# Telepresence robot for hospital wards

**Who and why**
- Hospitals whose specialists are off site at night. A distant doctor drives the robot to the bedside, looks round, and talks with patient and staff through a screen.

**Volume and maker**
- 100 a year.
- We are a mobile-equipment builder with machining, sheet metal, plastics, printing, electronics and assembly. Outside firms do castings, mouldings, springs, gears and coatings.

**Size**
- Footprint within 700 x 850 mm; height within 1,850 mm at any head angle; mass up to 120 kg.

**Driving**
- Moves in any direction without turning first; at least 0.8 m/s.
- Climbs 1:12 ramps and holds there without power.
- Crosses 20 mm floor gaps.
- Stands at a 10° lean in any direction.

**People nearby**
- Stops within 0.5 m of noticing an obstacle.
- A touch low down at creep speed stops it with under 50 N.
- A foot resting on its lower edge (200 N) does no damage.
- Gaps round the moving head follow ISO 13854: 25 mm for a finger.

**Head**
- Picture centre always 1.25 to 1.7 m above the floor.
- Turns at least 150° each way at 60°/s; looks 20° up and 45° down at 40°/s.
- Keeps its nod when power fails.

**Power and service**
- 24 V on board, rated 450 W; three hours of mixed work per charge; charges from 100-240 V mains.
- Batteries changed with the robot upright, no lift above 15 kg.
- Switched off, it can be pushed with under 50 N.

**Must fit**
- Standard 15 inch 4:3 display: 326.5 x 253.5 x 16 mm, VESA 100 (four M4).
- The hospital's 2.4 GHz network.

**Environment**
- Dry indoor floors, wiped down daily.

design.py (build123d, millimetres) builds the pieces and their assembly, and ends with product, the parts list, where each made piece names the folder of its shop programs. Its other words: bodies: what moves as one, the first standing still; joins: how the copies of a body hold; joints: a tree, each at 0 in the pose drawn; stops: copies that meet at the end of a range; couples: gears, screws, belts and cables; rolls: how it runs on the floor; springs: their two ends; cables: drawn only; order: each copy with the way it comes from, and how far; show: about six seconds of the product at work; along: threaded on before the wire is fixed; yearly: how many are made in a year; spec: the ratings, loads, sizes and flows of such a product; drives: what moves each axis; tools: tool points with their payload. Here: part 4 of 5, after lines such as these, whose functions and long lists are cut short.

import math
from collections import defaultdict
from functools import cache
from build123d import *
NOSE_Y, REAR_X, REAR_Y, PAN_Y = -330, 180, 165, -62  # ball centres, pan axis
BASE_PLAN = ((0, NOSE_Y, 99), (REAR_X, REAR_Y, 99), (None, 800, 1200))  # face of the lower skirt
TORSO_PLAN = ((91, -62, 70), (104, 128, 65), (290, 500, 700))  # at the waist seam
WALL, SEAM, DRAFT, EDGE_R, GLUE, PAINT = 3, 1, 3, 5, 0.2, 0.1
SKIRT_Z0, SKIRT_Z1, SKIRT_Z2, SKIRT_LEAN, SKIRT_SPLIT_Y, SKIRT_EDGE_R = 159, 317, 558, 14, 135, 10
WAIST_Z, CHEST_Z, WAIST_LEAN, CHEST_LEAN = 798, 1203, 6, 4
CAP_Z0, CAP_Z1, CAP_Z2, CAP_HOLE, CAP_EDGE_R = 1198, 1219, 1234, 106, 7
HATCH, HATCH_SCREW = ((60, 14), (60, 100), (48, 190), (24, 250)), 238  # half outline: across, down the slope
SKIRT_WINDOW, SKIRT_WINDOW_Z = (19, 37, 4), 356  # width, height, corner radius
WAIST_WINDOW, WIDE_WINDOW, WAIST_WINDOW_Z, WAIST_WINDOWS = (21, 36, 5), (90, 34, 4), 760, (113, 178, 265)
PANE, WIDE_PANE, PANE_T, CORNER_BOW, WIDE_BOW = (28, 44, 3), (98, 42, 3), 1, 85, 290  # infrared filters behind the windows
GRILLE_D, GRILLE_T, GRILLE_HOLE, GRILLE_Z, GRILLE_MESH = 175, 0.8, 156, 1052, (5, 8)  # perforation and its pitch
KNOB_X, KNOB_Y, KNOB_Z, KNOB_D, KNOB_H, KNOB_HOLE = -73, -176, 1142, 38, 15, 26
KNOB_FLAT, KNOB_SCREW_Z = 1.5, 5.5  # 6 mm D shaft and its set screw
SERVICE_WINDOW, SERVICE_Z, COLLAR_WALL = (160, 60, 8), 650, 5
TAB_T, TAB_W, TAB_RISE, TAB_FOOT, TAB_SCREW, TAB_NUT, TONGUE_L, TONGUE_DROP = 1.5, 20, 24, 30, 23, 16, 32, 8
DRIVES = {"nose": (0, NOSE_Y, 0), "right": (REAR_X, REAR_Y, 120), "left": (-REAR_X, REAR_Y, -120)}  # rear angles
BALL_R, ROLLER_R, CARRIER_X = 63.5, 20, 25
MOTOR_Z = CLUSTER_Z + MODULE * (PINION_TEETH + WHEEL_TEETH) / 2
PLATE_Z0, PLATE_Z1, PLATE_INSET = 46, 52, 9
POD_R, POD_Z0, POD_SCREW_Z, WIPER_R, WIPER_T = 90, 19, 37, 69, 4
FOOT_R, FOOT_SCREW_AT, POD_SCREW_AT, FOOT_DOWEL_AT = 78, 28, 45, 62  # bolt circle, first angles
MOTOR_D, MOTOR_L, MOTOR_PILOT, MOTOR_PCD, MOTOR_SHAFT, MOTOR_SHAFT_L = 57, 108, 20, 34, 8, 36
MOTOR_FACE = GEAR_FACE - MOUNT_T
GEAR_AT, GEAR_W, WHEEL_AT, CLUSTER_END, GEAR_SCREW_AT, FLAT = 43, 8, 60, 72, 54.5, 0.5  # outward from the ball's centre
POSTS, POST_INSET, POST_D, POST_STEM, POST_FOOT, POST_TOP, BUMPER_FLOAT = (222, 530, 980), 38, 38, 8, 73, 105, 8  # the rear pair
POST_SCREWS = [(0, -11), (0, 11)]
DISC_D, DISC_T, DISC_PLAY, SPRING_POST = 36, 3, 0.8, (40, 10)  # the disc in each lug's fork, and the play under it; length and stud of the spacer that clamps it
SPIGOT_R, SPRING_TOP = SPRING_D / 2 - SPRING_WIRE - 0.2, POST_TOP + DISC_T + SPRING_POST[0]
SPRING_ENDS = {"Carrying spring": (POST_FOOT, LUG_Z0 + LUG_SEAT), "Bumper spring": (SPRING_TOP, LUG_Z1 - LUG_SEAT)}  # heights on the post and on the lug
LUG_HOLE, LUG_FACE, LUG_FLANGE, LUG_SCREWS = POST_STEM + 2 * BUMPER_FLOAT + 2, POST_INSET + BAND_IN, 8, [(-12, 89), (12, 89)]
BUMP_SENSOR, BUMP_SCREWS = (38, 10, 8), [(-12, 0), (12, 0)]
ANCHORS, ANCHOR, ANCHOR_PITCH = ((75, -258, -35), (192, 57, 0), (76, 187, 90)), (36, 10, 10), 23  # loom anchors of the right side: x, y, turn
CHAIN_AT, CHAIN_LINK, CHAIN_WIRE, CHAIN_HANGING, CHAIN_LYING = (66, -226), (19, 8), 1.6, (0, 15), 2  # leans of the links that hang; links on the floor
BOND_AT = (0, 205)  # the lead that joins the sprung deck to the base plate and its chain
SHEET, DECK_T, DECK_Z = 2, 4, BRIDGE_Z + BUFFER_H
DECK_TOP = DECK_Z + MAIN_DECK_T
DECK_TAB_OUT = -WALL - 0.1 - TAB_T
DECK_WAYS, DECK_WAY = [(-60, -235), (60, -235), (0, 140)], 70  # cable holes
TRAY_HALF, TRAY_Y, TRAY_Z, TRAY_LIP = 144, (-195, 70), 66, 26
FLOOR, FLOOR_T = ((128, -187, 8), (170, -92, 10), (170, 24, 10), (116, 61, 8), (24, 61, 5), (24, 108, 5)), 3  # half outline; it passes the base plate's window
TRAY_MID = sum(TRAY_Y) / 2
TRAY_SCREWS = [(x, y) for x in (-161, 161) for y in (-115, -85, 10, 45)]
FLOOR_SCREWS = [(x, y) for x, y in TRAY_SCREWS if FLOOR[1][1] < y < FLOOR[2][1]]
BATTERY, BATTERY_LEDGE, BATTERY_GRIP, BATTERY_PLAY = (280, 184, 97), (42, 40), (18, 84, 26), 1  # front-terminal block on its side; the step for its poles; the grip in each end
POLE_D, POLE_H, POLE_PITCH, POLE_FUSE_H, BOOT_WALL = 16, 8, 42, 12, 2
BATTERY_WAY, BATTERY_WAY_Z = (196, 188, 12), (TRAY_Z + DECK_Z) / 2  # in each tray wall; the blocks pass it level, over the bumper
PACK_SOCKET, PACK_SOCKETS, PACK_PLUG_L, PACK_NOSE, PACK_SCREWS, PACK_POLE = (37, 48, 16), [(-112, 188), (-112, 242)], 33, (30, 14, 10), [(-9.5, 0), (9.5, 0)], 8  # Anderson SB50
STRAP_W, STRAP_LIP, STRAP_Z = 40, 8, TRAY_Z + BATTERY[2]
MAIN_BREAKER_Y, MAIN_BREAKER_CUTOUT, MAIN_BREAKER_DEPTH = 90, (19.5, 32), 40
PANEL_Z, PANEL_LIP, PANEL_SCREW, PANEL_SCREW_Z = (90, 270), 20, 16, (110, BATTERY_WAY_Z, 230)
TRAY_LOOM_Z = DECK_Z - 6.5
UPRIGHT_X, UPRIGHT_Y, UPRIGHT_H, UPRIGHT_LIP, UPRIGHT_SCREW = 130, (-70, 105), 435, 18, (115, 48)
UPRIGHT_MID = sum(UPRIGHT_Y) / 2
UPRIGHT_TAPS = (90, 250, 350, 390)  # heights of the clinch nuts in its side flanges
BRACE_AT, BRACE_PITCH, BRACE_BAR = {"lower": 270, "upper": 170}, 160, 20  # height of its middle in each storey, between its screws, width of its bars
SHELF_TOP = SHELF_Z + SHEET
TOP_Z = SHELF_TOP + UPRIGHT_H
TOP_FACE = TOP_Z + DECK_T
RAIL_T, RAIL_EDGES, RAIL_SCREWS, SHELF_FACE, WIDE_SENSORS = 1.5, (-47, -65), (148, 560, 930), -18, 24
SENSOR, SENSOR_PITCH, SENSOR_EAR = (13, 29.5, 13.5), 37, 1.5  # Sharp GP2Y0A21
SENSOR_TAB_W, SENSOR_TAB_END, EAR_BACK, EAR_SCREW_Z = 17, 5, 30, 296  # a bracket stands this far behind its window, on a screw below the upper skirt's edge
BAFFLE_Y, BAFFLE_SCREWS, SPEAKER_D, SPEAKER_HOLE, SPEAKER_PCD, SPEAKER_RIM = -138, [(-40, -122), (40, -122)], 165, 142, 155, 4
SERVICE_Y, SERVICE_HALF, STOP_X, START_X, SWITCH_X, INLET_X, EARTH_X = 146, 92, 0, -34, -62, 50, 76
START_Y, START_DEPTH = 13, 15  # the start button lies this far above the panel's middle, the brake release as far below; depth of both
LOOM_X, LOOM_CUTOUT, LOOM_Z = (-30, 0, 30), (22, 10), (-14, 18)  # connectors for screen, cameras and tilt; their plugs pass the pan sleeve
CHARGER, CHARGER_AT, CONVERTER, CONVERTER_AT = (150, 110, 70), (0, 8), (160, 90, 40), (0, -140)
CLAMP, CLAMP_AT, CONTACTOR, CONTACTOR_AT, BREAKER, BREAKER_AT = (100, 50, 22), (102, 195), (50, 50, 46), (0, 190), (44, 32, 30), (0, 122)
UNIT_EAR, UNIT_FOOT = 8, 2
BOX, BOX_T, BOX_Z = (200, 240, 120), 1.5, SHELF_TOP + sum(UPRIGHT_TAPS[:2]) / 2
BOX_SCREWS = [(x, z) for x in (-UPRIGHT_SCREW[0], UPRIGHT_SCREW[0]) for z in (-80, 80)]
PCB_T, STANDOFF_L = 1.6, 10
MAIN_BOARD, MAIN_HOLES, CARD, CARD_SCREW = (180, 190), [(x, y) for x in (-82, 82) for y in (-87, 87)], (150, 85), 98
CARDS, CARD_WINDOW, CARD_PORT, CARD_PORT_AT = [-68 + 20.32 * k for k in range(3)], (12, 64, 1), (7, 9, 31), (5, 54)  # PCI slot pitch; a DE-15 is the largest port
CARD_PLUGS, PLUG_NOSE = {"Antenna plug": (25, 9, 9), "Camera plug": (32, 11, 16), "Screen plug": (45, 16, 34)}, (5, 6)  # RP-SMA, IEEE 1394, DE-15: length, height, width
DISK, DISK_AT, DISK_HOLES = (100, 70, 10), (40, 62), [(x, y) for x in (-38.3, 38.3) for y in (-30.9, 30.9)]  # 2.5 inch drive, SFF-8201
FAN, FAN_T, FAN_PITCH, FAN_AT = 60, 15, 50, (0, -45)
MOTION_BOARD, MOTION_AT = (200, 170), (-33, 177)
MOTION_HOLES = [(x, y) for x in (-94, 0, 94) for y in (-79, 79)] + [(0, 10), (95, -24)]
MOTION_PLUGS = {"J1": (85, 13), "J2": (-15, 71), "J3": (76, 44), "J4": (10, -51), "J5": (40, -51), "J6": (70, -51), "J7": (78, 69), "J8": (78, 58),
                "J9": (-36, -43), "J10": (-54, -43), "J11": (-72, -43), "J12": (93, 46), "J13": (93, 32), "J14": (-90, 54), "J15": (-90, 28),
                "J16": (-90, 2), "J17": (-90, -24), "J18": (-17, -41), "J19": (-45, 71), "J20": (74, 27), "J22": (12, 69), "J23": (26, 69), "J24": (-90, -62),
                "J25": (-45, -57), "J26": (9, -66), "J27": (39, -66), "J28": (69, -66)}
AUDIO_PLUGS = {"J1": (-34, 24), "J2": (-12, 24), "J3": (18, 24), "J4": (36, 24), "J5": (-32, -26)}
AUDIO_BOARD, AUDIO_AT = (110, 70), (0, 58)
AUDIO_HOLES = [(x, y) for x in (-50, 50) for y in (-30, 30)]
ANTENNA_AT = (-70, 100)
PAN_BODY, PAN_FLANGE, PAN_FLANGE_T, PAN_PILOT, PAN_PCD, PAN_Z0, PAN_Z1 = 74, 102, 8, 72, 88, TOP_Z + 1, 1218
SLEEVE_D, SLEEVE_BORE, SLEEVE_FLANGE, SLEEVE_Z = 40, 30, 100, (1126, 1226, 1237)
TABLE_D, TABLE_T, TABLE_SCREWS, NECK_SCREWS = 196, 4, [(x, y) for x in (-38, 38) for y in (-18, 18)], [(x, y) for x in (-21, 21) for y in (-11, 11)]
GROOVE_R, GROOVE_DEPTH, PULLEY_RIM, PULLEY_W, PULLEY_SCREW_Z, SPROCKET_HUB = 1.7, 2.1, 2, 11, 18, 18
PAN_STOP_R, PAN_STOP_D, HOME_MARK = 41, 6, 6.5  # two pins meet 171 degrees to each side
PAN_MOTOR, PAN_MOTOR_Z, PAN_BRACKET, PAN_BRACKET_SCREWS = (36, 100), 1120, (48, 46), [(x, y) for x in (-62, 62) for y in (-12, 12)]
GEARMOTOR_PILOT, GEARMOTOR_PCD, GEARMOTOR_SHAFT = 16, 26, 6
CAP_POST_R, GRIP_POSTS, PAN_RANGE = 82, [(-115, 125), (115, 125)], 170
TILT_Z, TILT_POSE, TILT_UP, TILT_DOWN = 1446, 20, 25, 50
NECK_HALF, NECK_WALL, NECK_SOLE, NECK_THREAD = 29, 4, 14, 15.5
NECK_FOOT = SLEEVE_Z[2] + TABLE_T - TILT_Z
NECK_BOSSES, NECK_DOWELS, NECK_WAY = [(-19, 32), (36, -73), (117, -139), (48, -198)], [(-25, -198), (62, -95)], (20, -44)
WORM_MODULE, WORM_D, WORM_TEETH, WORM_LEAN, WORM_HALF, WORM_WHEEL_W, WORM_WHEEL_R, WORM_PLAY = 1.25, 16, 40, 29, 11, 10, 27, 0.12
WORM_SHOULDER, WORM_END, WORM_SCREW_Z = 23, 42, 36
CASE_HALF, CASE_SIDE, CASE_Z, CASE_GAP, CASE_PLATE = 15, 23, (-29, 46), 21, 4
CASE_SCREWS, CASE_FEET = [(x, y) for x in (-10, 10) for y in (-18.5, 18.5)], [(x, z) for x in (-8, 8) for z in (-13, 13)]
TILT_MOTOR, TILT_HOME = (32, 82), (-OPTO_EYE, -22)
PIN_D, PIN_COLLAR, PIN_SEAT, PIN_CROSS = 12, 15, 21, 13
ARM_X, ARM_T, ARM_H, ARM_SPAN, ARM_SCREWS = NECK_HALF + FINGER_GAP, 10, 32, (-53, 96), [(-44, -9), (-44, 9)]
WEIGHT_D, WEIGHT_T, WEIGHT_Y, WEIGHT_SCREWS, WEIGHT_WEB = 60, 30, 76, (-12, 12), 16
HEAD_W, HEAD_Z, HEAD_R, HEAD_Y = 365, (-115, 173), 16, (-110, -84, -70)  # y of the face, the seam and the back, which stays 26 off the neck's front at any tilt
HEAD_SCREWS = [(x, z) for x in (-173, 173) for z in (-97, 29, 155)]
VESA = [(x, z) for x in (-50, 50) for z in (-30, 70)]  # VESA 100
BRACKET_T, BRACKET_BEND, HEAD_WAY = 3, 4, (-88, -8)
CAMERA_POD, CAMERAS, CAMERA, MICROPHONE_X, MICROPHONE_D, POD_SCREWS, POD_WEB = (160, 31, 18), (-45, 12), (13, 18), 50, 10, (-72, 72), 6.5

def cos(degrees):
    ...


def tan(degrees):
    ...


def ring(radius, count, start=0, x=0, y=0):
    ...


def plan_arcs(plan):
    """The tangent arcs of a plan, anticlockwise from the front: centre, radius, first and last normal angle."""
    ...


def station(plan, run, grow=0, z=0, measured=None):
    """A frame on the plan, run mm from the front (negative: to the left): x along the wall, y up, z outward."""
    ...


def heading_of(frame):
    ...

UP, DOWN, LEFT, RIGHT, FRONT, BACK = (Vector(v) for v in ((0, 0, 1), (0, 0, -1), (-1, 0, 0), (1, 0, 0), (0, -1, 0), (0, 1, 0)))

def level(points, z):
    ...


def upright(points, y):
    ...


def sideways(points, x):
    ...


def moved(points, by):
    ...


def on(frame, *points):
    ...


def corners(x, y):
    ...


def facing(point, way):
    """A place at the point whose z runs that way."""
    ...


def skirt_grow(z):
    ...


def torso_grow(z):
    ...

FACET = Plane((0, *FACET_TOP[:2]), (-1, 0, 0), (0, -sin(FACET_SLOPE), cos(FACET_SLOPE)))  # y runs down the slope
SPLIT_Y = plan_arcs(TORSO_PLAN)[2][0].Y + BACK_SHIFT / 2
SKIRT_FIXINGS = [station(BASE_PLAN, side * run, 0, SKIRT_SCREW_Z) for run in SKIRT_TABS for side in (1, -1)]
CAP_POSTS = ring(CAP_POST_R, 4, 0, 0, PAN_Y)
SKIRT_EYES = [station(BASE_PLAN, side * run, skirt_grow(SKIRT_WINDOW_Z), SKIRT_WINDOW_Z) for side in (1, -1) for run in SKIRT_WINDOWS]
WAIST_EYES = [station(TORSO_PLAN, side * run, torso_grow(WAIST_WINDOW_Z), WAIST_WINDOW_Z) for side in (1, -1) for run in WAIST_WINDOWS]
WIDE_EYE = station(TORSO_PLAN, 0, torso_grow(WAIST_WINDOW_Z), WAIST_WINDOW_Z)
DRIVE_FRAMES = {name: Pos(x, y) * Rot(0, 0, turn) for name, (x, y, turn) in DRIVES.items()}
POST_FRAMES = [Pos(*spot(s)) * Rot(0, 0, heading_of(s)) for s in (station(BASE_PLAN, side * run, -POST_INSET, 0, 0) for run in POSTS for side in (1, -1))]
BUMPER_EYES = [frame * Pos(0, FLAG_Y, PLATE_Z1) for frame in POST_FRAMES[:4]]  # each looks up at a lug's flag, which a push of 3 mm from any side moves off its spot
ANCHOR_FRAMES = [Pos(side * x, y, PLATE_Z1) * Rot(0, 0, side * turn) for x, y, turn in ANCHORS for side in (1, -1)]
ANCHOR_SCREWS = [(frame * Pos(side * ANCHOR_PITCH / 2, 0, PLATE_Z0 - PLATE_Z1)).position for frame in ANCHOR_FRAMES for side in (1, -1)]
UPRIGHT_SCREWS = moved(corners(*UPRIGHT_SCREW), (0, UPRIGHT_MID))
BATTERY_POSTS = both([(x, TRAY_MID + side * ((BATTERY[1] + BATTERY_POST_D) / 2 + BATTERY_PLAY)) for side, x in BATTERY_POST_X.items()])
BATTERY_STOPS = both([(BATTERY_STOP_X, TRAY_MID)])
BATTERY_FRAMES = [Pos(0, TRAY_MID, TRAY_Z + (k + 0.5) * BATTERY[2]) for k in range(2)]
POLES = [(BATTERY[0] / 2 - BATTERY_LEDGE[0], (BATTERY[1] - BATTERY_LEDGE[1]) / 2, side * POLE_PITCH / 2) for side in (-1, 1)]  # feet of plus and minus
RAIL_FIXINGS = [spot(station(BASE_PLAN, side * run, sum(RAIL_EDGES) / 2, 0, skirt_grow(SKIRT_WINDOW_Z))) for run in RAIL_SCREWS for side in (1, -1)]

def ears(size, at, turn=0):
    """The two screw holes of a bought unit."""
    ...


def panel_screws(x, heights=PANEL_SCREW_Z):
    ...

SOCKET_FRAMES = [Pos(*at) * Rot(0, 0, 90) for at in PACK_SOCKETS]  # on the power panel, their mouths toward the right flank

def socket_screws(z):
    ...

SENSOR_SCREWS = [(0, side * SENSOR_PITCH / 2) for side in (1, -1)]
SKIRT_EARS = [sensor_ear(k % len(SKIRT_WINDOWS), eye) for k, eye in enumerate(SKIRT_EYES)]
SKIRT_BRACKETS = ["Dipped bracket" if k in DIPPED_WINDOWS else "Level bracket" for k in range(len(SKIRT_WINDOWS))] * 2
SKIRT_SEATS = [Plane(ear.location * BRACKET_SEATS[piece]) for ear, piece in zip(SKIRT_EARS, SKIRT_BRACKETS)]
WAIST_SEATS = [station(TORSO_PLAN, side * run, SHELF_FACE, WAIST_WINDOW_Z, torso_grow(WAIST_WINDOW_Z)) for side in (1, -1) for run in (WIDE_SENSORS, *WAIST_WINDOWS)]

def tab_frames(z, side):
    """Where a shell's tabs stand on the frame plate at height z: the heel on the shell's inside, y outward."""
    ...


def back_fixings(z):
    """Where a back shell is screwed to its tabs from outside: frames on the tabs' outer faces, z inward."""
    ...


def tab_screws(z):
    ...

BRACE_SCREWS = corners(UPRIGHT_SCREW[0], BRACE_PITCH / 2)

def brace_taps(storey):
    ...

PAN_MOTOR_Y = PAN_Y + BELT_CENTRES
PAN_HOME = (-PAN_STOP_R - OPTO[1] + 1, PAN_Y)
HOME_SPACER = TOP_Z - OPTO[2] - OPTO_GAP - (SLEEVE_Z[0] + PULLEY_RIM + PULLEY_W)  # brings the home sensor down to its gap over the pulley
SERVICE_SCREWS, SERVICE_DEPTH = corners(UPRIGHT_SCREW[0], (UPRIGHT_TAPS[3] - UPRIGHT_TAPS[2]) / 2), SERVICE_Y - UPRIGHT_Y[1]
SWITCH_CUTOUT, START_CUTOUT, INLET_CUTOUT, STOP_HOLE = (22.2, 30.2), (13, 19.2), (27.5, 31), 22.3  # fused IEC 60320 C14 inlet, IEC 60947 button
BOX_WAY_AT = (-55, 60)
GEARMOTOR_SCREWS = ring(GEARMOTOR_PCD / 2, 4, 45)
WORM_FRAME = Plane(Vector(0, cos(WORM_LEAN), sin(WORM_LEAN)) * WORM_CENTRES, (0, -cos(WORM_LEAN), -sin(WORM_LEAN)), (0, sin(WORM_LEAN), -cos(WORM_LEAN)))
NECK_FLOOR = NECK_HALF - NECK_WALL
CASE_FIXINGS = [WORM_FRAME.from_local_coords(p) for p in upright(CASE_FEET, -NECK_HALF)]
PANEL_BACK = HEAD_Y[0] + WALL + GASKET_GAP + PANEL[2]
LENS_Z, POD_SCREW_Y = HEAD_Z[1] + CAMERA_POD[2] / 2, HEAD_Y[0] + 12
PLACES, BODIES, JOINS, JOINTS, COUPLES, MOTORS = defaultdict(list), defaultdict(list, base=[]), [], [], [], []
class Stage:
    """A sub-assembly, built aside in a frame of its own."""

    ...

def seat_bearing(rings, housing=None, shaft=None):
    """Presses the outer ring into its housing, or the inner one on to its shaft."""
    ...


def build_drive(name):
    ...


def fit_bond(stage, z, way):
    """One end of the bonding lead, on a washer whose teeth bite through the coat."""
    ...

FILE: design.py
def build_base(robot):
    robot.put("Base plate")
    for name, frame in DRIVE_FRAMES.items():
        robot.take(build_drive(name))
        on_drive = lambda points: [(frame * Pos(point)).position for point in points]
        robot.fasten("Sunk screw M6x20", on_drive(level(ring(FOOT_R, 4, FOOT_SCREW_AT), PLATE_Z0)), DOWN)
        robot.put("Ball", frame * facing((0, 0, BALL_R), FRONT), DOWN, 100, body=f"{name} ball")
        pod = robot.aside(f"{name} pod", frame)
        pod.put("Wiper", Pos(0, 0, PLATE_Z0 - WIPER_T), join=(pod.put("Pod"), "press"))
        robot.take(pod, DOWN, 60)
        robot.fasten("Cap screw M4x14", on_drive(level(ring(FOOT_R, 4, POD_SCREW_AT), POD_SCREW_Z)), DOWN)
    robot.many("Bumper post", POST_FRAMES)
    robot.fasten("Sunk screw M6x20", [point for frame in POST_FRAMES for point in on(frame, *level(POST_SCREWS, PLATE_Z0))], DOWN)
    robot.many("Bumper sensor", BUMPER_EYES)
    robot.fasten("Button screw M3x8", [point for eye in BUMPER_EYES for point in on(eye, *level(BUMP_SCREWS, BUMP_SENSOR[2] / 2))], UP)
    robot.many("Loom anchor", ANCHOR_FRAMES)
    robot.fasten("Sunk screw M5x14", ANCHOR_SCREWS, DOWN)
    robot.put("Static chain", Pos(*CHAIN_AT, PLATE_Z0), DOWN)  # on a spot that is masked against the powder
    robot.fasten("Button screw M4x6", [(*CHAIN_AT, PLATE_Z0 - 0.8)], DOWN, travel=60)
    fit_bond(robot, PLATE_Z1, UP)
    bumper = robot.aside("bumper", body="bumper")
    band = bumper.put("Bumper band")
    bumper.put("Bumper cushion", join=(band, "overmould"), in_place="poured")
    for frame in POST_FRAMES:
        bumper.put("Bumper lug", frame, -Plane(frame).x_dir)
        bumper.fasten("Button screw M4x12", on(frame, *sideways(LUG_SCREWS, LUG_FACE - LUG_FLANGE)), -Plane(frame).x_dir)
    at_posts = lambda z: [frame * Pos(0, 0, z) for frame in POST_FRAMES]
    robot.many("Carrying spring", at_posts(min(SPRING_ENDS["Carrying spring"])))
    robot.take(bumper, UP, 250)
    for place in at_posts(POST_TOP):
        robot.put("Bumper disc", place, -Plane(place).x_dir)
    robot.many("Spring post", at_posts(POST_TOP + DISC_T))
    robot.many("Bumper spring", at_posts(min(SPRING_ENDS["Bumper spring"])))
    robot.many("Spring cap", at_posts(SPRING_TOP))
    robot.many("Button screw M4x12", at_posts(SPRING_TOP + 4))
    # The springs press on each lug with 11.4 N from below and 7.7 N from above, which keeps their end coils seated and leaves only 0.3 N of its weight on the disc.
    # Sideways they give 5.8 N/mm: the bumper trips at 3 mm and about 21 N, and lands on the base plate at 8, with 23 mm of foam before it.
    # Braking on a ramp shifts it by only 1 mm.
    # The dipped range sensors slow the robot to 0.08 m/s near an obstacle, from which it stops in 3 of the 5 mm between.
    JOINTS.append({"name": "bump", "type": "slide", "on": "base", "moves": "bumper", "at": [0, 0, POST_TOP], "axis": BACK, "range": [-BUMPER_FLOAT, BUMPER_FLOAT]})


def fit_unit(stage, piece, size, at, z=0, turn=0):
    stage.put(piece, Pos(*at, z) * Rot(0, 0, turn))
    stage.fasten("Button screw M4x8", level(ears(size, at, turn), z + UNIT_FOOT), UP)


def fit_board(stage, piece, sheet, holes, at, underside):
    """A board on standoffs that are pressed into a sheet."""
    stage.many("Standoff", [Pos(*point) for point in level(moved(holes, at), underside)], DOWN, join=(sheet, "press"))
    board = stage.put(piece, Pos(*at, underside + STANDOFF_L), UP, 130)
    stage.fasten("Button screw M3x6", level(moved(holes, at), underside + STANDOFF_L + PCB_T), UP)
    return board


FRONT_PANEL, REAR_PANEL = Plane((0, TRAY_Y[0], 0), RIGHT, FRONT), Plane((0, TRAY_Y[1], 0), LEFT, BACK)
SERVICE_PANEL = Plane((0, SERVICE_Y, SERVICE_Z), LEFT, BACK)
BOX_FLOOR = Plane((0, UPRIGHT_Y[1] + BOX_T - BOX[2], BOX_Z), LEFT, BACK)
PORTS = [BOX_FLOOR.location * Plane((BOX[0] / 2 - BOX_T + CARD_PORT[0], y + CARD_PORT_AT[0], CARD_PORT_AT[1]), BACK, RIGHT).location for y in CARDS]


def fit_sensors(stage, seats):
    for seat in seats:
        stage.put("Range sensor", seat.location, seat.z_dir)
        stage.fasten("Tapping screw 2.9x6.5", on(seat.location, *level(SENSOR_SCREWS, SENSOR_EAR)), seat.z_dir)


def build_batteries(robot):
    """To change them, the robot stays on its balls: lower front skirt off, both plugs out, both straps off; then one block after the other slides out over the bumper."""
    for k, (frame, socket) in enumerate(zip(BATTERY_FRAMES, SOCKET_FRAMES)):
        pack = robot.aside(f"battery {k + 1}", frame)
        case = pack.put("Battery", join=("Battery-1" if k else "Battery floor-1", "rests"))
        pack.fasten("Pole fuse", [Vector(POLES[0]) + RIGHT * POLE_H], RIGHT)
        pack.fasten("Pole boot", POLES, RIGHT, join=(case, "press"))
        robot.take(pack, path=[RIGHT * 450] if k else [UP * BATTERY[2], RIGHT * 450])
        plug = REAR_PANEL.location * socket * Pos(0, PACK_SOCKET[1] / 2)
        robot.put("Pack plug", plug, RIGHT, 150, join=(f"Pack socket-{k + 1}", "press"))  # gripped by the spring contacts
    for hand, way in (("right", RIGHT), ("left", LEFT)):
        strap = robot.aside(f"{hand} strap", Pos(0, TRAY_MID) * Rot(0, 0, 90 - 90 * way.X) * Pos(0, -TRAY_MID))
        stuck = (strap.put("Battery strap"), "glue")
        strap.put("Battery pad", Plane((TRAY_HALF, TRAY_MID, STRAP_Z), BACK, LEFT).location, LEFT, join=stuck)
        robot.take(strap, path=[way * 15, UP * 30, way * 160])
        robot.fasten("Button screw M4x12", panel_screws(way.X * (TRAY_HALF + SHEET), [BATTERY_WAY_Z]), way)


def fit_panel(stage, piece, unit_screws):
    panel = stage.put(piece)
    stage.clinch(panel, 4, level(unit_screws, -SHEET), DOWN)
    for side in (1, -1):
        stage.clinch(panel, 4, [(side * (TRAY_HALF - 2 * SHEET), z, -PANEL_SCREW) for z in PANEL_SCREW_Z], LEFT * side)
    return panel


def build_deck(robot):
    deck = robot.aside("deck")
    plate = deck.put("Main deck")
    deck.clinch(plate, 6, level(UPRIGHT_SCREWS, DECK_Z), DOWN)
    deck.many("Deck grommet", [facing(point, DOWN) for point in level(DECK_WAYS, DECK_TOP)], join=(plate, "snap"))
    for hand, place in (("right", Location()), ("left", Pos(0, 0, TRAY_Z + DECK_Z) * Rot(0, 180, 0))):
        wall, side = deck.aside(f"{hand} tray wall"), Plane(place).x_dir.X
        sheet = wall.put("Tray wall", place)
        for screws, z, way in ((TRAY_SCREWS, DECK_Z - SHEET, DOWN), (FLOOR_SCREWS, TRAY_Z + SHEET, UP)):
            wall.clinch(sheet, 6, [(x, y, z) for x, y in screws if x * side > 0], way)
        deck.take(wall, DOWN, 220)
    deck.fasten("Cap screw M6x12", level(TRAY_SCREWS, DECK_TOP), UP)
    front, rear = deck.aside("board panel", FRONT_PANEL.location), deck.aside("power panel", REAR_PANEL.location)
    fit_board(front, "Motion board", fit_panel(front, "Board panel", ears(CLAMP, CLAMP_AT, 90)), MOTION_HOLES, MOTION_AT, -SHEET)
    fit_unit(front, "Shunt regulator", CLAMP, CLAMP_AT, turn=90)
    panel = fit_panel(rear, "Power panel", ears(CONTACTOR, CONTACTOR_AT) + ears(BREAKER, BREAKER_AT))
    rear.clinch(panel, 3, socket_screws(-SHEET), DOWN)
    rear.many("Pack socket", SOCKET_FRAMES)
    rear.fasten("Cap screw M3x20", socket_screws(PACK_SOCKET[2]), UP)
    fit_unit(rear, "Contactor", CONTACTOR, CONTACTOR_AT)
    fit_unit(rear, "Fuse block", BREAKER, BREAKER_AT)
    deck.take(front, FRONT)
    deck.take(rear, BACK)
    for side in (1, -1):
        deck.fasten("Button screw M4x8", panel_screws(side * TRAY_HALF, PANEL_SCREW_Z[::2]), RIGHT * side)
    deck.fasten("Battery stop", level(BATTERY_STOPS, DECK_Z), DOWN)
    fit_bond(deck, DECK_Z, DOWN)
    floor = deck.aside("battery floor")
    floor.put("Main breaker", Plane((0, MAIN_BREAKER_Y, TRAY_Z - FLOOR_T), BACK, DOWN).location, DOWN, 60, join=(floor.put("Battery floor"), "snap"))
    floor.fasten("Battery post", level(BATTERY_POSTS, TRAY_Z), UP)
    floor.fasten("Cap screw M6x12", level(BATTERY_POSTS, TRAY_Z - FLOOR_T), DOWN)
    deck.take(floor, DOWN, 220)
    deck.fasten("Cap screw M6x12", level(FLOOR_SCREWS, TRAY_Z - FLOOR_T), DOWN)
    deck.fasten("Cap screw M6x16", level(BATTERY_POSTS, DECK_TOP), UP)
    fit_unit(deck, "Charger", CHARGER, CHARGER_AT, DECK_TOP, 90)
    fit_unit(deck, "Converter", CONVERTER, CONVERTER_AT, DECK_TOP)
    rail = deck.aside("sensor ring")
    rail.put("Sensor ring")
    for ear, piece in zip(SKIRT_EARS, SKIRT_BRACKETS):
        rail.put(piece, ear.location, ear.z_dir)
        rail.fasten("Tapping screw 2.9x6.5", on(ear.location, (0, EAR_SCREW_Z - DECK_TOP, RAIL_T)), ear.z_dir)
    fit_sensors(rail, SKIRT_SEATS)
    deck.take(rail, UP, 90)
    deck.fasten("Button screw M4x6", level(RAIL_FIXINGS, DECK_TOP + RAIL_T), UP)
    robot.take(deck, UP, 230)
    robot.fasten("Button screw M8x16", [(x, y, DECK_TOP) for x, y, _ in DRIVES.values()], UP)


def build_storey(robot, name, z, rear_nuts):
    for side, hand in ((1, "right"), (-1, "left")):
        post = robot.aside(f"{name} {hand} upright", Pos(side * UPRIGHT_X, UPRIGHT_MID, z) * Rot(0, 0, 90 - 90 * side))
        nuts = [(UPRIGHT_SCREW[0] - UPRIGHT_X, way * UPRIGHT_SCREW[1], UPRIGHT_H - SHEET) for way in (1, -1)]
        sheet = post.put("Upright")
        post.clinch(sheet, 6, nuts, DOWN)
        post.clinch(sheet, 4, [(nuts[0][0], side * (UPRIGHT_Y[1] - UPRIGHT_MID - SHEET), height) for height in rear_nuts], FRONT * side)
        post.clinch(sheet, 4, [(nuts[0][0], side * (UPRIGHT_Y[0] - UPRIGHT_MID + SHEET), height) for height in brace_taps(name)], BACK * side)
        robot.take(post, UP, 120)
        feet = [(x, y, z + SHEET) for x, y in UPRIGHT_SCREWS if x * side > 0]
        robot.fasten("Cap screw M6x12", feet, UP, path=[UP * 100, LEFT * side * 50, UP * UPRIGHT_H])
    brace = Plane((0, UPRIGHT_Y[0], z + BRACE_AT[name]), RIGHT, FRONT).location
    robot.put("Frame brace", brace, FRONT)
    robot.fasten("Button screw M4x8", on(brace, *level(BRACE_SCREWS, SHEET)), FRONT)


def fit_panes(stage, shell, plan, grow, lean, eyes):
    """A pane behind each window, its edges on the inside of the wall, which lies grow outside the plan."""
    for eye in eyes:
        centre, radius = next((c, r + grow) for c, r, a, b in plan_arcs(plan) if (heading_of(eye) - a) % 360 < b - a)
        piece, wide, bow = ("Wide pane", WIDE_PANE[0], WIDE_BOW) if eye is WIDE_EYE else ("Corner pane", PANE[0], CORNER_BOW) if radius < 2 * CORNER_BOW else ("Flat pane", PANE[0], math.inf)
        gap = max(wide**2 / 8 * (1 / radius - 1 / bow), 0) + GLUE / 4
        seat = Plane(centre + eye.z_dir * radius + UP * eye.origin.Z, eye.x_dir, eye.z_dir)
        stage.put(piece, seat.location * Rot(-lean, 0, 0) * Pos(0, 0, -gap), -eye.z_dir, join=(shell, "glue"))


def build_upper_skirt(robot):
    skirt, inside = robot.aside("upper skirt"), FACET.offset(-WALL - 0.15).location
    shell = skirt.put("Upper skirt")
    fit_panes(skirt, shell, BASE_PLAN, skirt_grow(SKIRT_WINDOW_Z) - WALL / cos(SKIRT_LEAN), SKIRT_LEAN, SKIRT_EYES)
    for fixing in SKIRT_FIXINGS:
        skirt.put("Skirt tab", fixing.offset(DECK_TAB_OUT + TAB_T).location * Rot(0, 180, 0), -fixing.z_dir, join=(shell, "glue"))
    catch = skirt.aside("hatch tab", inside * Pos(0, HATCH_SCREW, -SHEET))
    tab = catch.put("Hatch tab", join=(shell, "glue"))
    catch.clinch(tab, 4, [(0, 0, 0)], DOWN)
    skirt.take(catch, -FACET.z_dir)
    robot.take(skirt, UP, 450)
    hatch = robot.aside("hatch")
    hatch.put("Tongue", inside * Pos(0, HATCH[0][1] + TONGUE_L / 2 - TONGUE_DROP, -TAB_T), -FACET.z_dir, join=(hatch.put("Hatch"), "glue"))
    swing = {"at": (inside * Pos(0, HATCH[0][1] - SEAM)).position, "axis": FACET.x_dir, "angle": 12}
    robot.take(hatch, path=[FACET.y_dir.rotate(Axis((0, 0, 0), FACET.x_dir), swing["angle"]) * 2 * TONGUE_DROP, FACET.z_dir * 40], turn=swing)
    robot.fasten("Button screw M4x8", [FACET.from_local_coords((0, HATCH_SCREW, PAINT))], FACET.z_dir)


def build_lower_skirts(robot):
    robot.put("Lower skirt front", Location(), FRONT, 600)
    robot.put("Lower skirt back", Location(), BACK, 200)
    for fixing in SKIRT_FIXINGS:
        robot.fasten("Button screw M4x12", [fixing.origin], fixing.z_dir)


def build_computer(robot):
    computer, (wide, high, deep) = robot.aside("computer", BOX_FLOOR.location), BOX
    box = computer.put("Computer box")
    for way in (FRONT, BACK):
        computer.put("Box grommet", facing((BOX_WAY_AT[0], way.Y * high / 2, BOX_WAY_AT[1]), -way), way, join=(box, "snap"))
    board = fit_board(computer, "Main board", box, MAIN_HOLES, (0, 0), 0)
    cards = computer.many("Plug-in card", [Pos(0, y, STANDOFF_L) for y in CARDS], path=[UP * 9, LEFT * 8, UP * 110], join=(board, "press"))  # gripped by the slots' spring contacts
    computer.fasten("Button screw M3x6", [(wide / 2, y + 6, CARD_SCREW) for y in CARDS], RIGHT)
    computer.put("Disk", Plane((DISK_AT[0], high / 2 - BOX_T, DISK_AT[1]), RIGHT, FRONT).location, UP, 110)
    computer.fasten("Button screw M3x5", upright(moved(DISK_HOLES, DISK_AT), high / 2), BACK)
    robot.take(computer, BACK, 170)
    lid = computer.aside("computer lid", Pos(0, 0, deep))
    sheet, fan_screws = lid.put("Computer lid"), moved(corners(FAN_PITCH / 2, FAN_PITCH / 2), FAN_AT)
    lid.clinch(sheet, 3, level(fan_screws, 0), DOWN)
    fit_board(lid, "Audio board", sheet, AUDIO_HOLES, AUDIO_AT, 0)
    lid.unit(("Fan", Pos(*FAN_AT, BOX_T)), ("Fan rotor", Pos(*FAN_AT, BOX_T), "fan"), UP)
    lid.hinge("fan", "base", (*FAN_AT, BOX_T + FAN_T / 2), UP)
    lid.fasten("Cap screw M3x20", level(fan_screws, BOX_T + FAN_T), UP)
    robot.take(lid, BACK, 70)
    robot.fasten("Button screw M4x8", [lid.point(point) for point in level(BOX_SCREWS, BOX_T)], BACK)
    for piece, port, card in zip(CARD_PLUGS, PORTS, cards):
        robot.put(piece, port, LEFT, join=(card, "press"))


def build_pan(robot):
    top, axis = robot.aside("pan stage"), Pos(0, PAN_Y)
    top.put("Top plate")
    top.fasten("Sensor spacer", [(*PAN_HOME, TOP_Z)], DOWN)
    top.put("Optical sensor", Pos(*PAN_HOME, TOP_Z - HOME_SPACER) * Rot(180, 0, -90), DOWN)
    top.fasten("Button screw M3x10", [(*PAN_HOME, TOP_Z - HOME_SPACER - 4)], DOWN)
    spindle = top.aside("spindle", axis)
    housing = spindle.put("Pan housing")
    spindle.fasten("Dowel 6x20", [(0, PAN_STOP_R, TOP_FACE + PAN_FLANGE_T)], DOWN, join=(housing, "press"))
    rings = [spindle.bearing(6908, facing((0, 0, z), -way), way, "base", "neck") for z, way in ((PAN_Z0, DOWN), (PAN_Z1, UP))]
    top.take(spindle)
    top.fasten("Button screw M4x12", level(ring(PAN_PCD / 2, 4, 45, 0, PAN_Y), TOP_FACE + PAN_FLANGE_T), UP)
    top.put("Pan sleeve", axis, UP, 110, body="neck")
    for pair in rings:
        seat_bearing(pair, housing)
    wheel = top.aside("pan pulley", axis * Pos(0, 0, SLEEVE_Z[0]), "neck")
    large = wheel.put("Pan pulley")
    wheel.put("Dowel 6x20", Pos(0, -PAN_STOP_R, 3), join=(large, "press"))
    top.take(wheel, DOWN)
    top.fasten("Set screw M5x8", [(SLEEVE_D / 2 - FLAT + 8, PAN_Y, SLEEVE_Z[0] + PULLEY_SCREW_Z)], RIGHT, body="neck")
    # The slack belt is looped over the large pulley first; the small one rises inside it, close to the large one, and is drawn back.
    belt = top.put("Pan belt", axis * Pos(0, 0, SLEEVE_Z[0] + PULLEY_RIM + 0.5), in_place="wound")
    motor = top.aside("pan motor", Pos(0, PAN_MOTOR_Y, PAN_MOTOR_Z))
    motor.put("Pan motor bracket", Rot(180, 0, 0))
    turned, rise = Rot(0, 0, 90), SLEEVE_Z[0] - PAN_MOTOR_Z
    pair = motor.unit(("Pan gearmotor", Location()), ("Pan gearmotor shaft", turned, "pan rotor"), DOWN)
    motor.fasten("Button screw M3x8", level(GEARMOTOR_SCREWS, SHEET), UP)
    small = motor.put("Motor pulley", turned * Pos(0, 0, rise), body="pan rotor")
    motor.put("Pulley flange", Pos(0, 0, rise + PULLEY_RIM + PULLEY_W), body="pan rotor", join=(small, "press"))
    motor.fasten("Set screw M4x5", [(0, GEARMOTOR_SHAFT / 2 - FLAT + 5, rise + PULLEY_SCREW_Z)], BACK, body="pan rotor")
    top.take(motor, path=[FRONT * 12, DOWN * 40])
    top.fasten("Button screw M4x8", level(moved(PAN_BRACKET_SCREWS, (0, PAN_MOTOR_Y)), TOP_Z - SHEET), DOWN)
    top.hinge("pan", "base", (0, PAN_Y, PAN_Z1), UP, "neck", range=[-PAN_RANGE, PAN_RANGE])
    motor.hinge("pan rotor", "base", (0, 0, 0), UP)
    COUPLES.append({"follows": "pan rotor", "drive": "pan", "between": [small, large], "belt": belt})
    # 0.9 N m at 60 rpm from the gearmotor, through the 4:1 belt
    MOTORS.append({"joint": "pan", "by": pair, "rated": 3, "peak": 6, "speed": 90, "brake": False})

    sound, baffle = top.aside("speaker"), Plane((0, BAFFLE_Y, 0), RIGHT, FRONT).location
    sheet, speaker_screws = sound.put("Speaker baffle"), ring(SPEAKER_PCD / 2, 4, 45, 0, GRILLE_Z)
    sound.clinch(sheet, 4, level(BAFFLE_SCREWS, TOP_Z - SHEET), DOWN)
    sound.clinch(sheet, 4, upright(speaker_screws, BAFFLE_Y + SHEET), BACK)
    sound.put("Speaker", baffle * Pos(0, GRILLE_Z), FRONT, 70)
    sound.fasten("Button screw M4x8", upright(speaker_screws, BAFFLE_Y - SPEAKER_RIM), FRONT)
    sound.put("Speaker gasket", Location(), FRONT, join=(sheet, "glue"))
    knob = baffle * Pos(KNOB_X, KNOB_Z)
    pot = sound.unit(("Volume pot", knob), ("Volume shaft", knob, "knob"), BACK, 60)
    sound.put("Panel nut", knob, FRONT, 60)
    sound.hinge("volume", "base", (KNOB_X, BAFFLE_Y, KNOB_Z), FRONT, "knob", holds_by=pot)
    top.take(sound, FRONT, 120)
    top.fasten("Button screw M4x8", level(BAFFLE_SCREWS, TOP_FACE), UP)
    top.fasten("Deck post", level(CAP_POSTS, TOP_FACE), UP)
    top.fasten("Grip post", level(GRIP_POSTS, TOP_FACE), UP)
    top.fasten("Antenna", [(*ANTENNA_AT, TOP_FACE)], UP)
    top.fasten("Panel nut", [(*ANTENNA_AT, TOP_Z)], DOWN)
    robot.take(top, UP, 200)
    robot.fasten("Cap screw M6x12", level(UPRIGHT_SCREWS, TOP_FACE), UP)


def fit_tongues(stage, shell, side):
    for frame in tab_frames(WAIST_Z + TONGUE_L / 2 - TONGUE_DROP, side):
        stage.put("Tongue", frame * Rot(90 - CHEST_LEAN, 0, 0), -Plane(frame).y_dir, join=(shell, "glue"))


def build_back_shells(robot):
    chest = robot.aside("chest back")
    fit_tongues(chest, chest.put("Chest back"), 1)
    robot.take(chest, path=[DOWN * (CHEST_Z - CAP_Z0 + 1), BACK * 260])
    waist = robot.aside("waist back")
    waist.put("Service collar", Location(), FRONT, join=(waist.put("Waist back"), "glue"))
    robot.take(waist, BACK, 260)
    for fixing in back_fixings(TOP_FACE) + back_fixings(SHELF_TOP):
        robot.fasten("Button screw M4x8", [fixing.offset(-GLUE - WALL - PAINT).origin], -fixing.z_dir)


def build_front_shells(robot):
    for part, z, lift in (("Waist", SHELF_TOP, 75), ("Chest", TOP_FACE, TONGUE_DROP + 1)):
        for k, (frame, fixing) in enumerate(zip(tab_frames(z, 1), back_fixings(z)), 1):
            tab = robot.aside(f"{part.lower()} tab {k}")
            tab.clinch(tab.put(f"{part} tab", frame), 4, [fixing.offset(TAB_T).origin], fixing.z_dir)
            robot.take(tab, Plane(frame).y_dir, 160)
        stage = robot.aside(f"{part.lower()} front")
        shell = stage.put(f"{part} front")
        for frame in tab_frames(z, -1):
            stage.put(f"{part} tab", frame, -Plane(frame).y_dir, join=(shell, "glue"))
        if part == "Chest":
            fit_tongues(stage, shell, -1)
            stage.put("Speaker collar", Location(), BACK, join=(shell, "glue"))
            stage.put("Grille", station(TORSO_PLAN, 0, torso_grow(GRILLE_Z) + 0.05, GRILLE_Z).location * Rot(CHEST_LEAN, 0, 0), FRONT, join=(shell, "glue"))
        else:
            fit_panes(stage, shell, TORSO_PLAN, torso_grow(WAIST_WINDOW_Z) - WALL, WAIST_LEAN, [WIDE_EYE, *WAIST_EYES])
        robot.take(stage, path=[UP * lift, FRONT * 260])
        for side in (-1, 1):
            screws = [point + UP * TAB_T for point in tab_screws(z) if side * (point.Y - SPLIT_Y) > 0]
            robot.fasten("Button screw M4x6", screws, UP, path=[UP * 110, BACK * side * 260])
    knob, mouth = robot.aside("knob", Plane((KNOB_X, KNOB_Y, KNOB_Z), RIGHT, FRONT).location, "knob"), (0, -KNOB_FLAT - 8, KNOB_SCREW_Z)
    knob.fasten("Insert M3", [mouth], FRONT, join=(knob.put("Knob"), "press"))
    robot.take(knob, FRONT)
    robot.fasten("Set screw M3x8", [knob.point(mouth)], DOWN, travel=20, body="knob")
    robot.put("Top deck", Location(), UP, 60)
    robot.fasten("Button screw M3x8", level(CAP_POSTS, CAP_Z2 + PAINT), UP)
    robot.fasten("Button screw M4x12", level(GRIP_POSTS, CAP_Z1 + PAINT), UP)


NECK_FRAME = Pos(0, PAN_Y, TILT_Z)
HEAD_FRAME = NECK_FRAME * Rot(TILT_POSE, 0, 0)


def build_neck(robot):
    neck = robot.aside("neck", NECK_FRAME, "neck")
    right = neck.put("Neck right")
    neck.put("Optical sensor", Plane((NECK_FLOOR, *TILT_HOME), UP, LEFT).location, LEFT)
    neck.fasten("Button screw M3x8", [(NECK_FLOOR - 4, *TILT_HOME)], LEFT)
    rings = neck.bearing(6901, facing(RIGHT * PIN_SEAT, RIGHT), LEFT, "neck", "head")
    gear = neck.aside("worm drive", WORM_FRAME.location)
    gear.put("Worm case")
    spindle = gear.aside("worm spindle")
    worm = spindle.put("Worm", body="worm")
    for z, way in ((WORM_SHOULDER, UP), (CASE_Z[0], DOWN)):
        seat_bearing(spindle.bearing(6900, Pos(0, 0, z), way, "neck", "worm"), shaft=worm)
    gear.take(spindle, DOWN, 80)
    gear.put("Thrust cap", Pos(0, 0, CASE_Z[0] - CASE_PLATE), DOWN)
    gear.fasten("Button screw M3x10", level(CASE_SCREWS[::3], CASE_Z[0] - CASE_PLATE), DOWN)
    motor = gear.aside("tilt motor", Pos(0, 0, CASE_Z[1]))
    motor.put("Tilt motor plate")
    face = Pos(0, 0, CASE_PLATE) * Rot(180, 0, 0)
    pair = motor.unit(("Tilt gearmotor", face), ("Tilt gearmotor shaft", face * Rot(0, 0, -90), "worm"), UP)
    motor.fasten("Sunk screw M3x10", level(GEARMOTOR_SCREWS, 0), DOWN)
    gear.take(motor)
    gear.fasten("Button screw M3x10", level(CASE_SCREWS, CASE_Z[1] + CASE_PLATE), UP)
    gear.fasten("Set screw M3x4", [(0, GEARMOTOR_SHAFT / 2 - FLAT + 4, WORM_SCREW_Z)], BACK, body="worm")

    cross = neck.aside("tilt pin", Rot(TILT_POSE, 0, 0) * Plane((0, 0, 0), FRONT, LEFT).location, "head")
    pin = cross.put("Tilt pin")
    wheel = cross.put("Worm wheel", Location(), UP, 80)
    cross.put("Dowel 4x22", facing((0, -11, PIN_CROSS), BACK), BACK, join=(pin, "press"))
    cross.put("Tilt vane", Location(), DOWN, 80)
    cross.put("Dowel 4x22", facing((0, -11, -PIN_CROSS), BACK), BACK, join=(pin, "press"))
    gear.take(cross, RIGHT)  # the throat goes on to the worm from the side, so both enter the neck together
    neck.take(gear, LEFT, 100)
    neck.fasten("Sunk screw M4x16", CASE_FIXINGS, RIGHT)
    seat_bearing(rings, right)
    neck.fasten("Dowel 5x14", sideways(NECK_DOWELS, 7.5), LEFT, join=(right, "press"))
    rings = neck.bearing(6901, facing(LEFT * PIN_SEAT, LEFT), LEFT, "neck", "head")
    left = neck.put("Neck left", Location(), LEFT, 80)
    seat_bearing(rings, left)
    neck.fasten("Cap screw M4x30", sideways(NECK_BOSSES, -20), LEFT)
    neck.put("Neck grommet", facing((-NECK_HALF, *NECK_WAY), RIGHT), LEFT, join=(left, "snap"))
    neck.put("Turntable", Pos(0, 0, NECK_FOOT - TABLE_T), DOWN)
    neck.fasten("Sunk screw M4x16", level(NECK_SCREWS, NECK_FOOT - TABLE_T), DOWN)
    robot.take(neck)
    robot.fasten("Sunk screw M5x14", [neck.point(point) for point in level(TABLE_SCREWS, NECK_FOOT)], UP, body="neck")
    neck.hinge("tilt", "neck", (0, 0, 0), RIGHT, "head", range=[-TILT_UP - TILT_POSE, TILT_DOWN - TILT_POSE])
    gear.hinge("worm", "neck", (0, 0, 0), UP)
    COUPLES.append({"follows": "worm", "drive": "tilt", "ratio": WORM_TEETH, "between": [worm, wheel]})
    # 0.42 N m at 335 rpm from the gearmotor, through the self-locking worm at 38%; its bridge chops at the rated 1 A
    MOTORS.append({"joint": "tilt", "by": pair, "rated": 6, "peak": 6.5, "speed": 50, "brake": False})


def build_head(robot):
    arms = Stage("arms", HEAD_FRAME, "head")
    arms.steps = robot.steps
    for way in (RIGHT, LEFT):
        middle, outside = way * (ARM_X + ARM_T / 2), way * (ARM_X + ARM_T)
        arms.put("Tilt arm", Pos(middle), way)
        arms.fasten("Set screw M5x8", [middle + UP * (PIN_D / 2 - 2 * FLAT + 8)], UP)
        arms.put("Counterweight", Plane(outside + BACK * WEIGHT_Y, BACK, way).location, way)
        arms.fasten("Cap screw M5x25", [outside + way * WEIGHT_WEB + BACK * (WEIGHT_Y + y) for y in WEIGHT_SCREWS], way)
    head, (face, seam, back) = arms.aside("head"), HEAD_Y
    head.put("Screen gasket", Location(), BACK, join=(head.put("Bezel"), "glue"))
    pod = head.aside("camera pod")
    shell = pod.put("Camera pod")
    for piece, x in zip(("Wide camera", "Zoom camera", "Microphone"), (*CAMERAS, MICROPHONE_X)):
        pod.fasten(piece, [(x, face + 1, LENS_Z)], FRONT, join=(shell, "glue"))
    head.take(pod)
    head.fasten("Tapping screw 2.9x13", [(x, POD_SCREW_Y, HEAD_Z[1] + POD_WEB) for x in POD_SCREWS], UP)
    head.put("Screen", Location(), BACK)
    head.put("Head bracket", Location(), BACK)
    cover = head.put("Head cover", Location(), BACK, 70)
    head.fasten("Button screw M4x12", upright(VESA, PANEL_BACK + BRACKET_T + WALL), BACK)
    head.fasten("Tapping screw 2.9x13", upright(HEAD_SCREWS, seam + WALL), BACK)
    head.put("Head grommet", facing((HEAD_WAY[0], back, HEAD_WAY[1]), FRONT), BACK, join=(cover, "snap"))
    arms.take(head, FRONT, 60)
    for way in (RIGHT, LEFT):
        arms.fasten("Cap screw M5x12", sideways(ARM_SCREWS, way.X * (ARM_X + ARM_T + BRACKET_T)), way)

def build_robot():
    robot = Stage("robot")
    build_base(robot)
    build_deck(robot)
    build_storey(robot, "lower", DECK_TOP, UPRIGHT_TAPS[2:])
    build_upper_skirt(robot)
    service = robot.aside("service panel", SERVICE_PANEL.location)
    panel = service.put("Service panel")
    service.put("Stop button", Pos(STOP_X, 0), UP, 50)
    service.put("Button nut", Pos(STOP_X, 0, -SHEET), DOWN, 50)
    for piece, x, y in (("Main switch", SWITCH_X, 0), ("Start button", START_X, START_Y), ("Release switch", START_X, -START_Y)):
        service.put(piece, Pos(x, y), join=(panel, "snap"))
    inlet = service.put("Mains inlet", Pos(INLET_X, 0), join=(panel, "snap"))
    service.put("Inlet boot", Pos(INLET_X, 0), DOWN, join=(inlet, "press"))
    service.put("Service gasket", SERVICE_PANEL.location.inverse(), join=(panel, "glue"))
    earth = Pos(EARTH_X, 0) * Rot(0, 180, 0)
    service.put("Earth stud", earth, join=(panel, "press"))
    for piece, z in (("Lock washer", 0), ("Ring lug", 0.5), ("Nut M4", 1.3)):
        service.put(piece, earth * Pos(0, 0, SHEET + z), DOWN)
    robot.take(service, BACK)
    robot.fasten("Button screw M4x8", [service.point(point) for point in level(SERVICE_SCREWS, SHEET - SERVICE_DEPTH)], BACK)
    shelf = robot.aside("waist shelf")
    sheet = shelf.put("Waist shelf")
    shelf.clinch(sheet, 4, [point + DOWN * SHEET for point in tab_screws(SHELF_TOP)], DOWN)
    shelf.many("Loom connector", [Pos(x, PAN_Y, SHELF_TOP) for x in LOOM_X], join=(sheet, "snap"))
    fit_sensors(shelf, WAIST_SEATS)
    robot.take(shelf)
    build_storey(robot, "upper", SHELF_TOP, UPRIGHT_TAPS[:2])
    build_computer(robot)
    build_pan(robot)
    build_front_shells(robot)
    build_neck(robot)
    build_head(robot)
    build_batteries(robot)
    build_lower_skirts(robot)
    build_back_shells(robot)
    return robot.steps


ORDER = build_robot()


# ---------------------------------------------------------------- wiring
CABLES = []


def cable(d, colour, *way):
    """A cable through corners that are rounded to 3.2 diameters. A body's name among them holds for the corners after it."""
    body, points = "base", []
    for item in way:
        if isinstance(item, str):
            body = item
        else:
            points.append((body, Vector(item)))
    runs = [b - a for (_, a), (_, b) in zip(points, points[1:])]
    wanted = [0, *(3.2 * d * tan(a.get_angle(b) / 2) for a, b in zip(runs, runs[1:])), 0]
    shares = [min(1, (run.length - 0.5) / (a + b + 0.01)) for run, a, b in zip(runs, wanted, wanted[1:])]
    through = [[*points[0], runs[0].normalized()]]
    for k, (body, corner) in enumerate(points[1:-1], 1):
        back, before, after = wanted[k] * min(shares[k - 1 : k + 1]), runs[k - 1].normalized(), runs[k].normalized()
        through += [[body, corner - before * back, before], [body, corner + after * back, after]] if back > 0.5 else [[body, corner, after]]
    CABLES.append({"d": d, "finish": f"{colour} plastic", "through": [*through, [*points[-1], runs[-1].normalized()]]})


def motion_plug(name, y, aside=0):
    """From a plug of the motion board straight out to that y."""
    x, z = moved([MOTION_PLUGS[name]], (MOTION_AT[0] + aside, MOTION_AT[1]))[0]
    return [(x, TRAY_Y[0] + SHEET - STANDOFF_L - PCB_T, z), (x, y, z)]


def main_plug(x, y, z):
    """From a header of the computer's board straight back to that y."""
    return [(x, BOX_FLOOR.origin.Y + STANDOFF_L + PCB_T, z), (x, y, z)]


def audio_plug(name, z):
    """From a plug of the audio board back, then up or down to that height."""
    x, y, height = BOX_FLOOR.from_local_coords((*moved([AUDIO_PLUGS[name]], AUDIO_AT)[0], BOX[2] + STANDOFF_L + PCB_T))
    return [(x, y, height), (x, y + 20, height), (x, y + 20, z)]


def card_lead(k, d, aside, x):
    """From the plug on a card, round a half turn outside the upright, and back in through its window to that x."""
    tail = on(PORTS[k], (0, 0, list(CARD_PLUGS.values())[k][0]))[0]
    turn = tail + LEFT * (3.2 * d + 0.6)
    return [tail, turn, turn + BACK * aside, Vector(x, tail.Y + aside, tail.Z)]


def over_anchor(k, d):
    """Where a cable of that diameter is tied to a loom anchor."""
    return ANCHOR_FRAMES[k].position + UP * (ANCHOR[2] + d / 2 + 2)


def along_tray(x, y, z, lane, end):
    """From a point before the motion board up to the deck, and aft to y = end in a lane beside the tray, tied clear of the batteries' way."""
    return [(x, y, z), (x, y, TRAY_LOOM_Z), (lane, TRAY_Y[0] - 8, TRAY_LOOM_Z), (lane, end, TRAY_LOOM_Z)]


def socket_lead(k, side, x):
    """From a contact of a pack socket straight out to that x; side -1 is the lower one, its plus."""
    contact = on(REAR_PANEL.location * SOCKET_FRAMES[k], (side * PACK_POLE, -PACK_SOCKET[1] / 2, PACK_SOCKET[2] / 2))[0]
    return [contact, (x, contact.Y, contact.Z)]


def wire_batteries():
    for frame, socket in zip(BATTERY_FRAMES, SOCKET_FRAMES):  # each block's own leads, to its plug
        for pole, side, colour, height, x in zip(POLES, (-1, 1), ("red", "black"), (POLE_H + POLE_FUSE_H, POLE_H), (196, 189)):
            start = on(frame, Vector(pole) + RIGHT * height)[0]
            end = on(REAR_PANEL.location * socket, (side * PACK_POLE, PACK_SOCKET[1] / 2 + PACK_PLUG_L, PACK_SOCKET[2] / 2))[0]
            cable(6, colour, start, (x, start.Y, start.Z), (x, end.Y, end.Z), end)
    cable(6, "black", *socket_lead(0, 1, 68), *socket_lead(1, -1, 68)[::-1])  # series link
    tab_y, tab_z, fuse_z = MAIN_BREAKER_Y + MAIN_BREAKER_CUTOUT[0] / 2, TRAY_Z + 26, BREAKER_AT[1]
    breaker_lead = lambda side: [(side * 6, tab_y, tab_z), (side * 6, 142, tab_z), (side * 58, 142, tab_z)]
    cable(6, "red", *breaker_lead(1), (58, 78, 134), *socket_lead(0, -1, 58)[::-1])  # the pack's plus to the main breaker
    cable(6, "red", *breaker_lead(-1), (-58, 86, fuse_z), (-BREAKER[0] / 2, 86, fuse_z))  # breaker to the fuse block


def wire_power():
    fuse, fuse_z, relay, relay_z = BREAKER[0] / 2, BREAKER_AT[1], CONTACTOR[0] / 2, CONTACTOR_AT[1]
    charger_y, converter_z, back_z = CHARGER_AT[1] + CHARGER[0] / 2, DECK_TOP + CONVERTER[2], SERVICE_Z - SWITCH_CUTOUT[1] / 2
    minus = socket_lead(1, 1, 0)[0]
    to_minus = lambda x, y, rise: [(x, y, minus.Z + rise), (x, minus.Y + 5, minus.Z + rise), minus + (0, 5, rise)]
    cable(6, "red", (0, 86, fuse_z + BREAKER[1] / 2), (0, 86, relay_z - relay))  # fuse to the contactor
    cable(6, "red", *motion_plug("J1", -234, -3.6), *along_tray(124, -234, 184, 150, 104), (50, 104, TRAY_LOOM_Z), (50, 104, 205), (relay, 104, 205))  # motor rail
    cable(6, "black", *motion_plug("J1", -225, 3.6), (56, -225, 150), *along_tray(-146, -225, 168, -151, minus.Y + 4), (-20, minus.Y, TRAY_LOOM_Z), *socket_lead(1, 1, 30)[::-1])  # its return
    cable(3, "red", *motion_plug("J20", -228), (102, -228, 204), (102, TRAY_Y[0] - CLAMP[2], 204))  # shunt regulator
    cable(3, "red", (fuse, 92, fuse_z), (38, 92, fuse_z), (38, 135, 150), (16, 135, 250), (16, 135, 560), (-SWITCH_X, 135, 600), (-SWITCH_X, 135, back_z))  # fuse to the main switch
    cable(3, "red", (-SWITCH_X, 125, back_z), (-SWITCH_X, 125, 365), (-SWITCH_X, -110, 365), (-SWITCH_X, -110, converter_z))  # main switch to the converter
    cable(3, "black", (-14, -110, converter_z), (-14, -110, 358), (-14, 158, 358), *to_minus(-14, 158, 2))  # its return
    cable(2, "red", (-SWITCH_X - SWITCH_CUTOUT[0] / 2, 125, SERVICE_Z), (10, 125, SERVICE_Z))  # main switch to the stop button
    cable(2, "orange", (-SWITCH_X - SWITCH_CUTOUT[0] / 2, 136, SERVICE_Z - 9), (-START_X + START_CUTOUT[0] / 2, 136, SERVICE_Z - 9))  # the main switch's live tab to the release switch's brake pole
    release_z, tabs_y = SERVICE_Z - START_Y - START_CUTOUT[1] / 2, SERVICE_Y - START_DEPTH
    cable(2, "red", (-STOP_X, 120, SERVICE_Z - 10), (-STOP_X, 120, release_z + 4), (-START_X, 120, release_z + 4), (-START_X, tabs_y, release_z + 4))  # stop button to the release switch's loop pole
    to_panel = lambda aside, y: [*motion_plug("J22", -222 - aside, aside), (-40, -222 - aside, 250), (-40, -222 - aside, 384 + aside), (-START_X, y, 384 + aside)]
    cable(2.5, "red", *to_panel(-2.5, 139), (-START_X, 139, release_z))  # that pole to J22.1
    cable(2.5, "blue", *to_panel(1.5, 112), (-START_X, 112, SERVICE_Z + START_Y), (-START_X, tabs_y, SERVICE_Z + START_Y))  # both leads of the start button, to J22.2 and J22.3
    cable(2.5, "orange", *motion_plug("J25", -246), (-60, -246, 250), (-60, -246, 370), (4 - START_X, 133, 370), (4 - START_X, 133, release_z))  # brake release; orange, as it is live with the main switch off
    cable(2.5, "yellow", *motion_plug("J23", -222), (38, -222, 246), (38, -222, 332), (38, charger_y - CHARGER[0], 332))  # the charger's inhibit contact
    cable(3, "yellow", *motion_plug("J3", -241), *along_tray(130, -241, 221, 169, 111), (14, 111, TRAY_LOOM_Z), (14, 111, relay_z + relay))  # both leads of the contactor's coil
    cable(6, "grey", (-INLET_X, 132, SERVICE_Z - INLET_CUTOUT[1] / 2), (-INLET_X, 132, 320), (-INLET_X, charger_y, 320))  # mains, three cores
    cable(2.5, "green", *on(SERVICE_PANEL.location, (INLET_X, 7, -24), (INLET_X, 7, -36), (EARTH_X, -30, -36), (EARTH_X, -30, -5), (EARTH_X, -14, -5)))  # earth to the frame
    cable(3, "red", (8, charger_y, 310), (8, 150, 310), (8, 150, fuse_z), (8, TRAY_Y[1] + BREAKER[2], fuse_z))  # charge
    cable(3, "black", (-8, charger_y, 310), (-8, 164, 310), *to_minus(-8, 164, -2))  # its return
    cable(4, "red", *motion_plug("J2", -220), (-48, -220, 300), (-48, CONVERTER_AT[1] - CONVERTER[1] / 2, 300))  # control rail, from the converter's input
    cable(5, "yellow", *main_plug(62, 52, 802), (62, 52, 390), (62, -140, 390), (62, -140, converter_z))  # 12 V to the computer


def wire_base():
    tail, socket_z = MOTOR_L - MOTOR_FACE + MOTOR_D / 6, MOTOR_Z + MOTOR_D / 2
    socket = lambda name, x, z: on(DRIVE_FRAMES[name], (x, tail, z), (x, tail, socket_z))
    leads = ((5, "black", -5), (4, "grey", 0.5), (2.5, "orange", 5))  # motor, encoder and brake: diameter, colour, place in the motor's socket
    for (d, colour, at), (plug, x, y, z) in zip(leads, (("J4", -34, -246, 254), ("J9", -50, -254, 260), ("J26", -42, -250, 265))):
        cable(d, colour, *motion_plug(plug, y), (x, y, 185), (x, y, z), *socket("nose", at, z))
    rear = {"right": (1, ("J6", 146, -232, 158), ("J10", 150, -238, 160), ("J28", 153, -243, 143)),
            "left": (-1, ("J5", 150, -232, 158), ("J11", 154, -238, 160), ("J27", 157, -243, 143))}
    for name, (side, *runs) in rear.items():
        for (d, colour, at), (plug, x, y, z) in zip(leads, runs):
            out, drop = motion_plug(plug, y), socket(name, side * at, TRAY_LOOM_Z)
            cable(d, colour, *out, (*out[1][:2], z), *along_tray(side * x, y, z, side * (179 + at), drop[0].Y), *drop)
    cable(2.5, "green", *[(BOND_AT[0] + x, BOND_AT[1], z) for x, z in ((14, PLATE_Z1 + 3), (30, PLATE_Z1 + 3), (45, BATTERY_WAY_Z), (30, DECK_Z - 3), (14, DECK_Z - 3))])  # bonding lead, slack across the buffers
    ways = ([(-45, -246, 100), (66, -244, 100), over_anchor(0, 2.5), (104, -200, 64)], [(-48, -246, 100), (-66, -250, 100), over_anchor(1, 2.5), (-79, -270, 66)],
            [(-51, -240, 97), (84, -236, 84), (110, -204, 84), (150, -202, 84), (150, 20, 84), (166, 64, 78), over_anchor(2, 2.5), (198, 47, 65)],
            [(-54, -236, 97), (-84, -236, 84), (-110, -204, 84), (-150, -202, 84), (-150, 30, 84), over_anchor(3, 2.5)])
    for k, (eye, way) in enumerate(zip(BUMPER_EYES, ways)):
        cable(2.5, "grey", *motion_plug("J18", way[0][1], 4.5 - 3 * k), *way, *on(eye, (-BUMP_SENSOR[0] / 2 - 12, 0, 2), (-BUMP_SENSOR[0] / 2, 0, 2)))
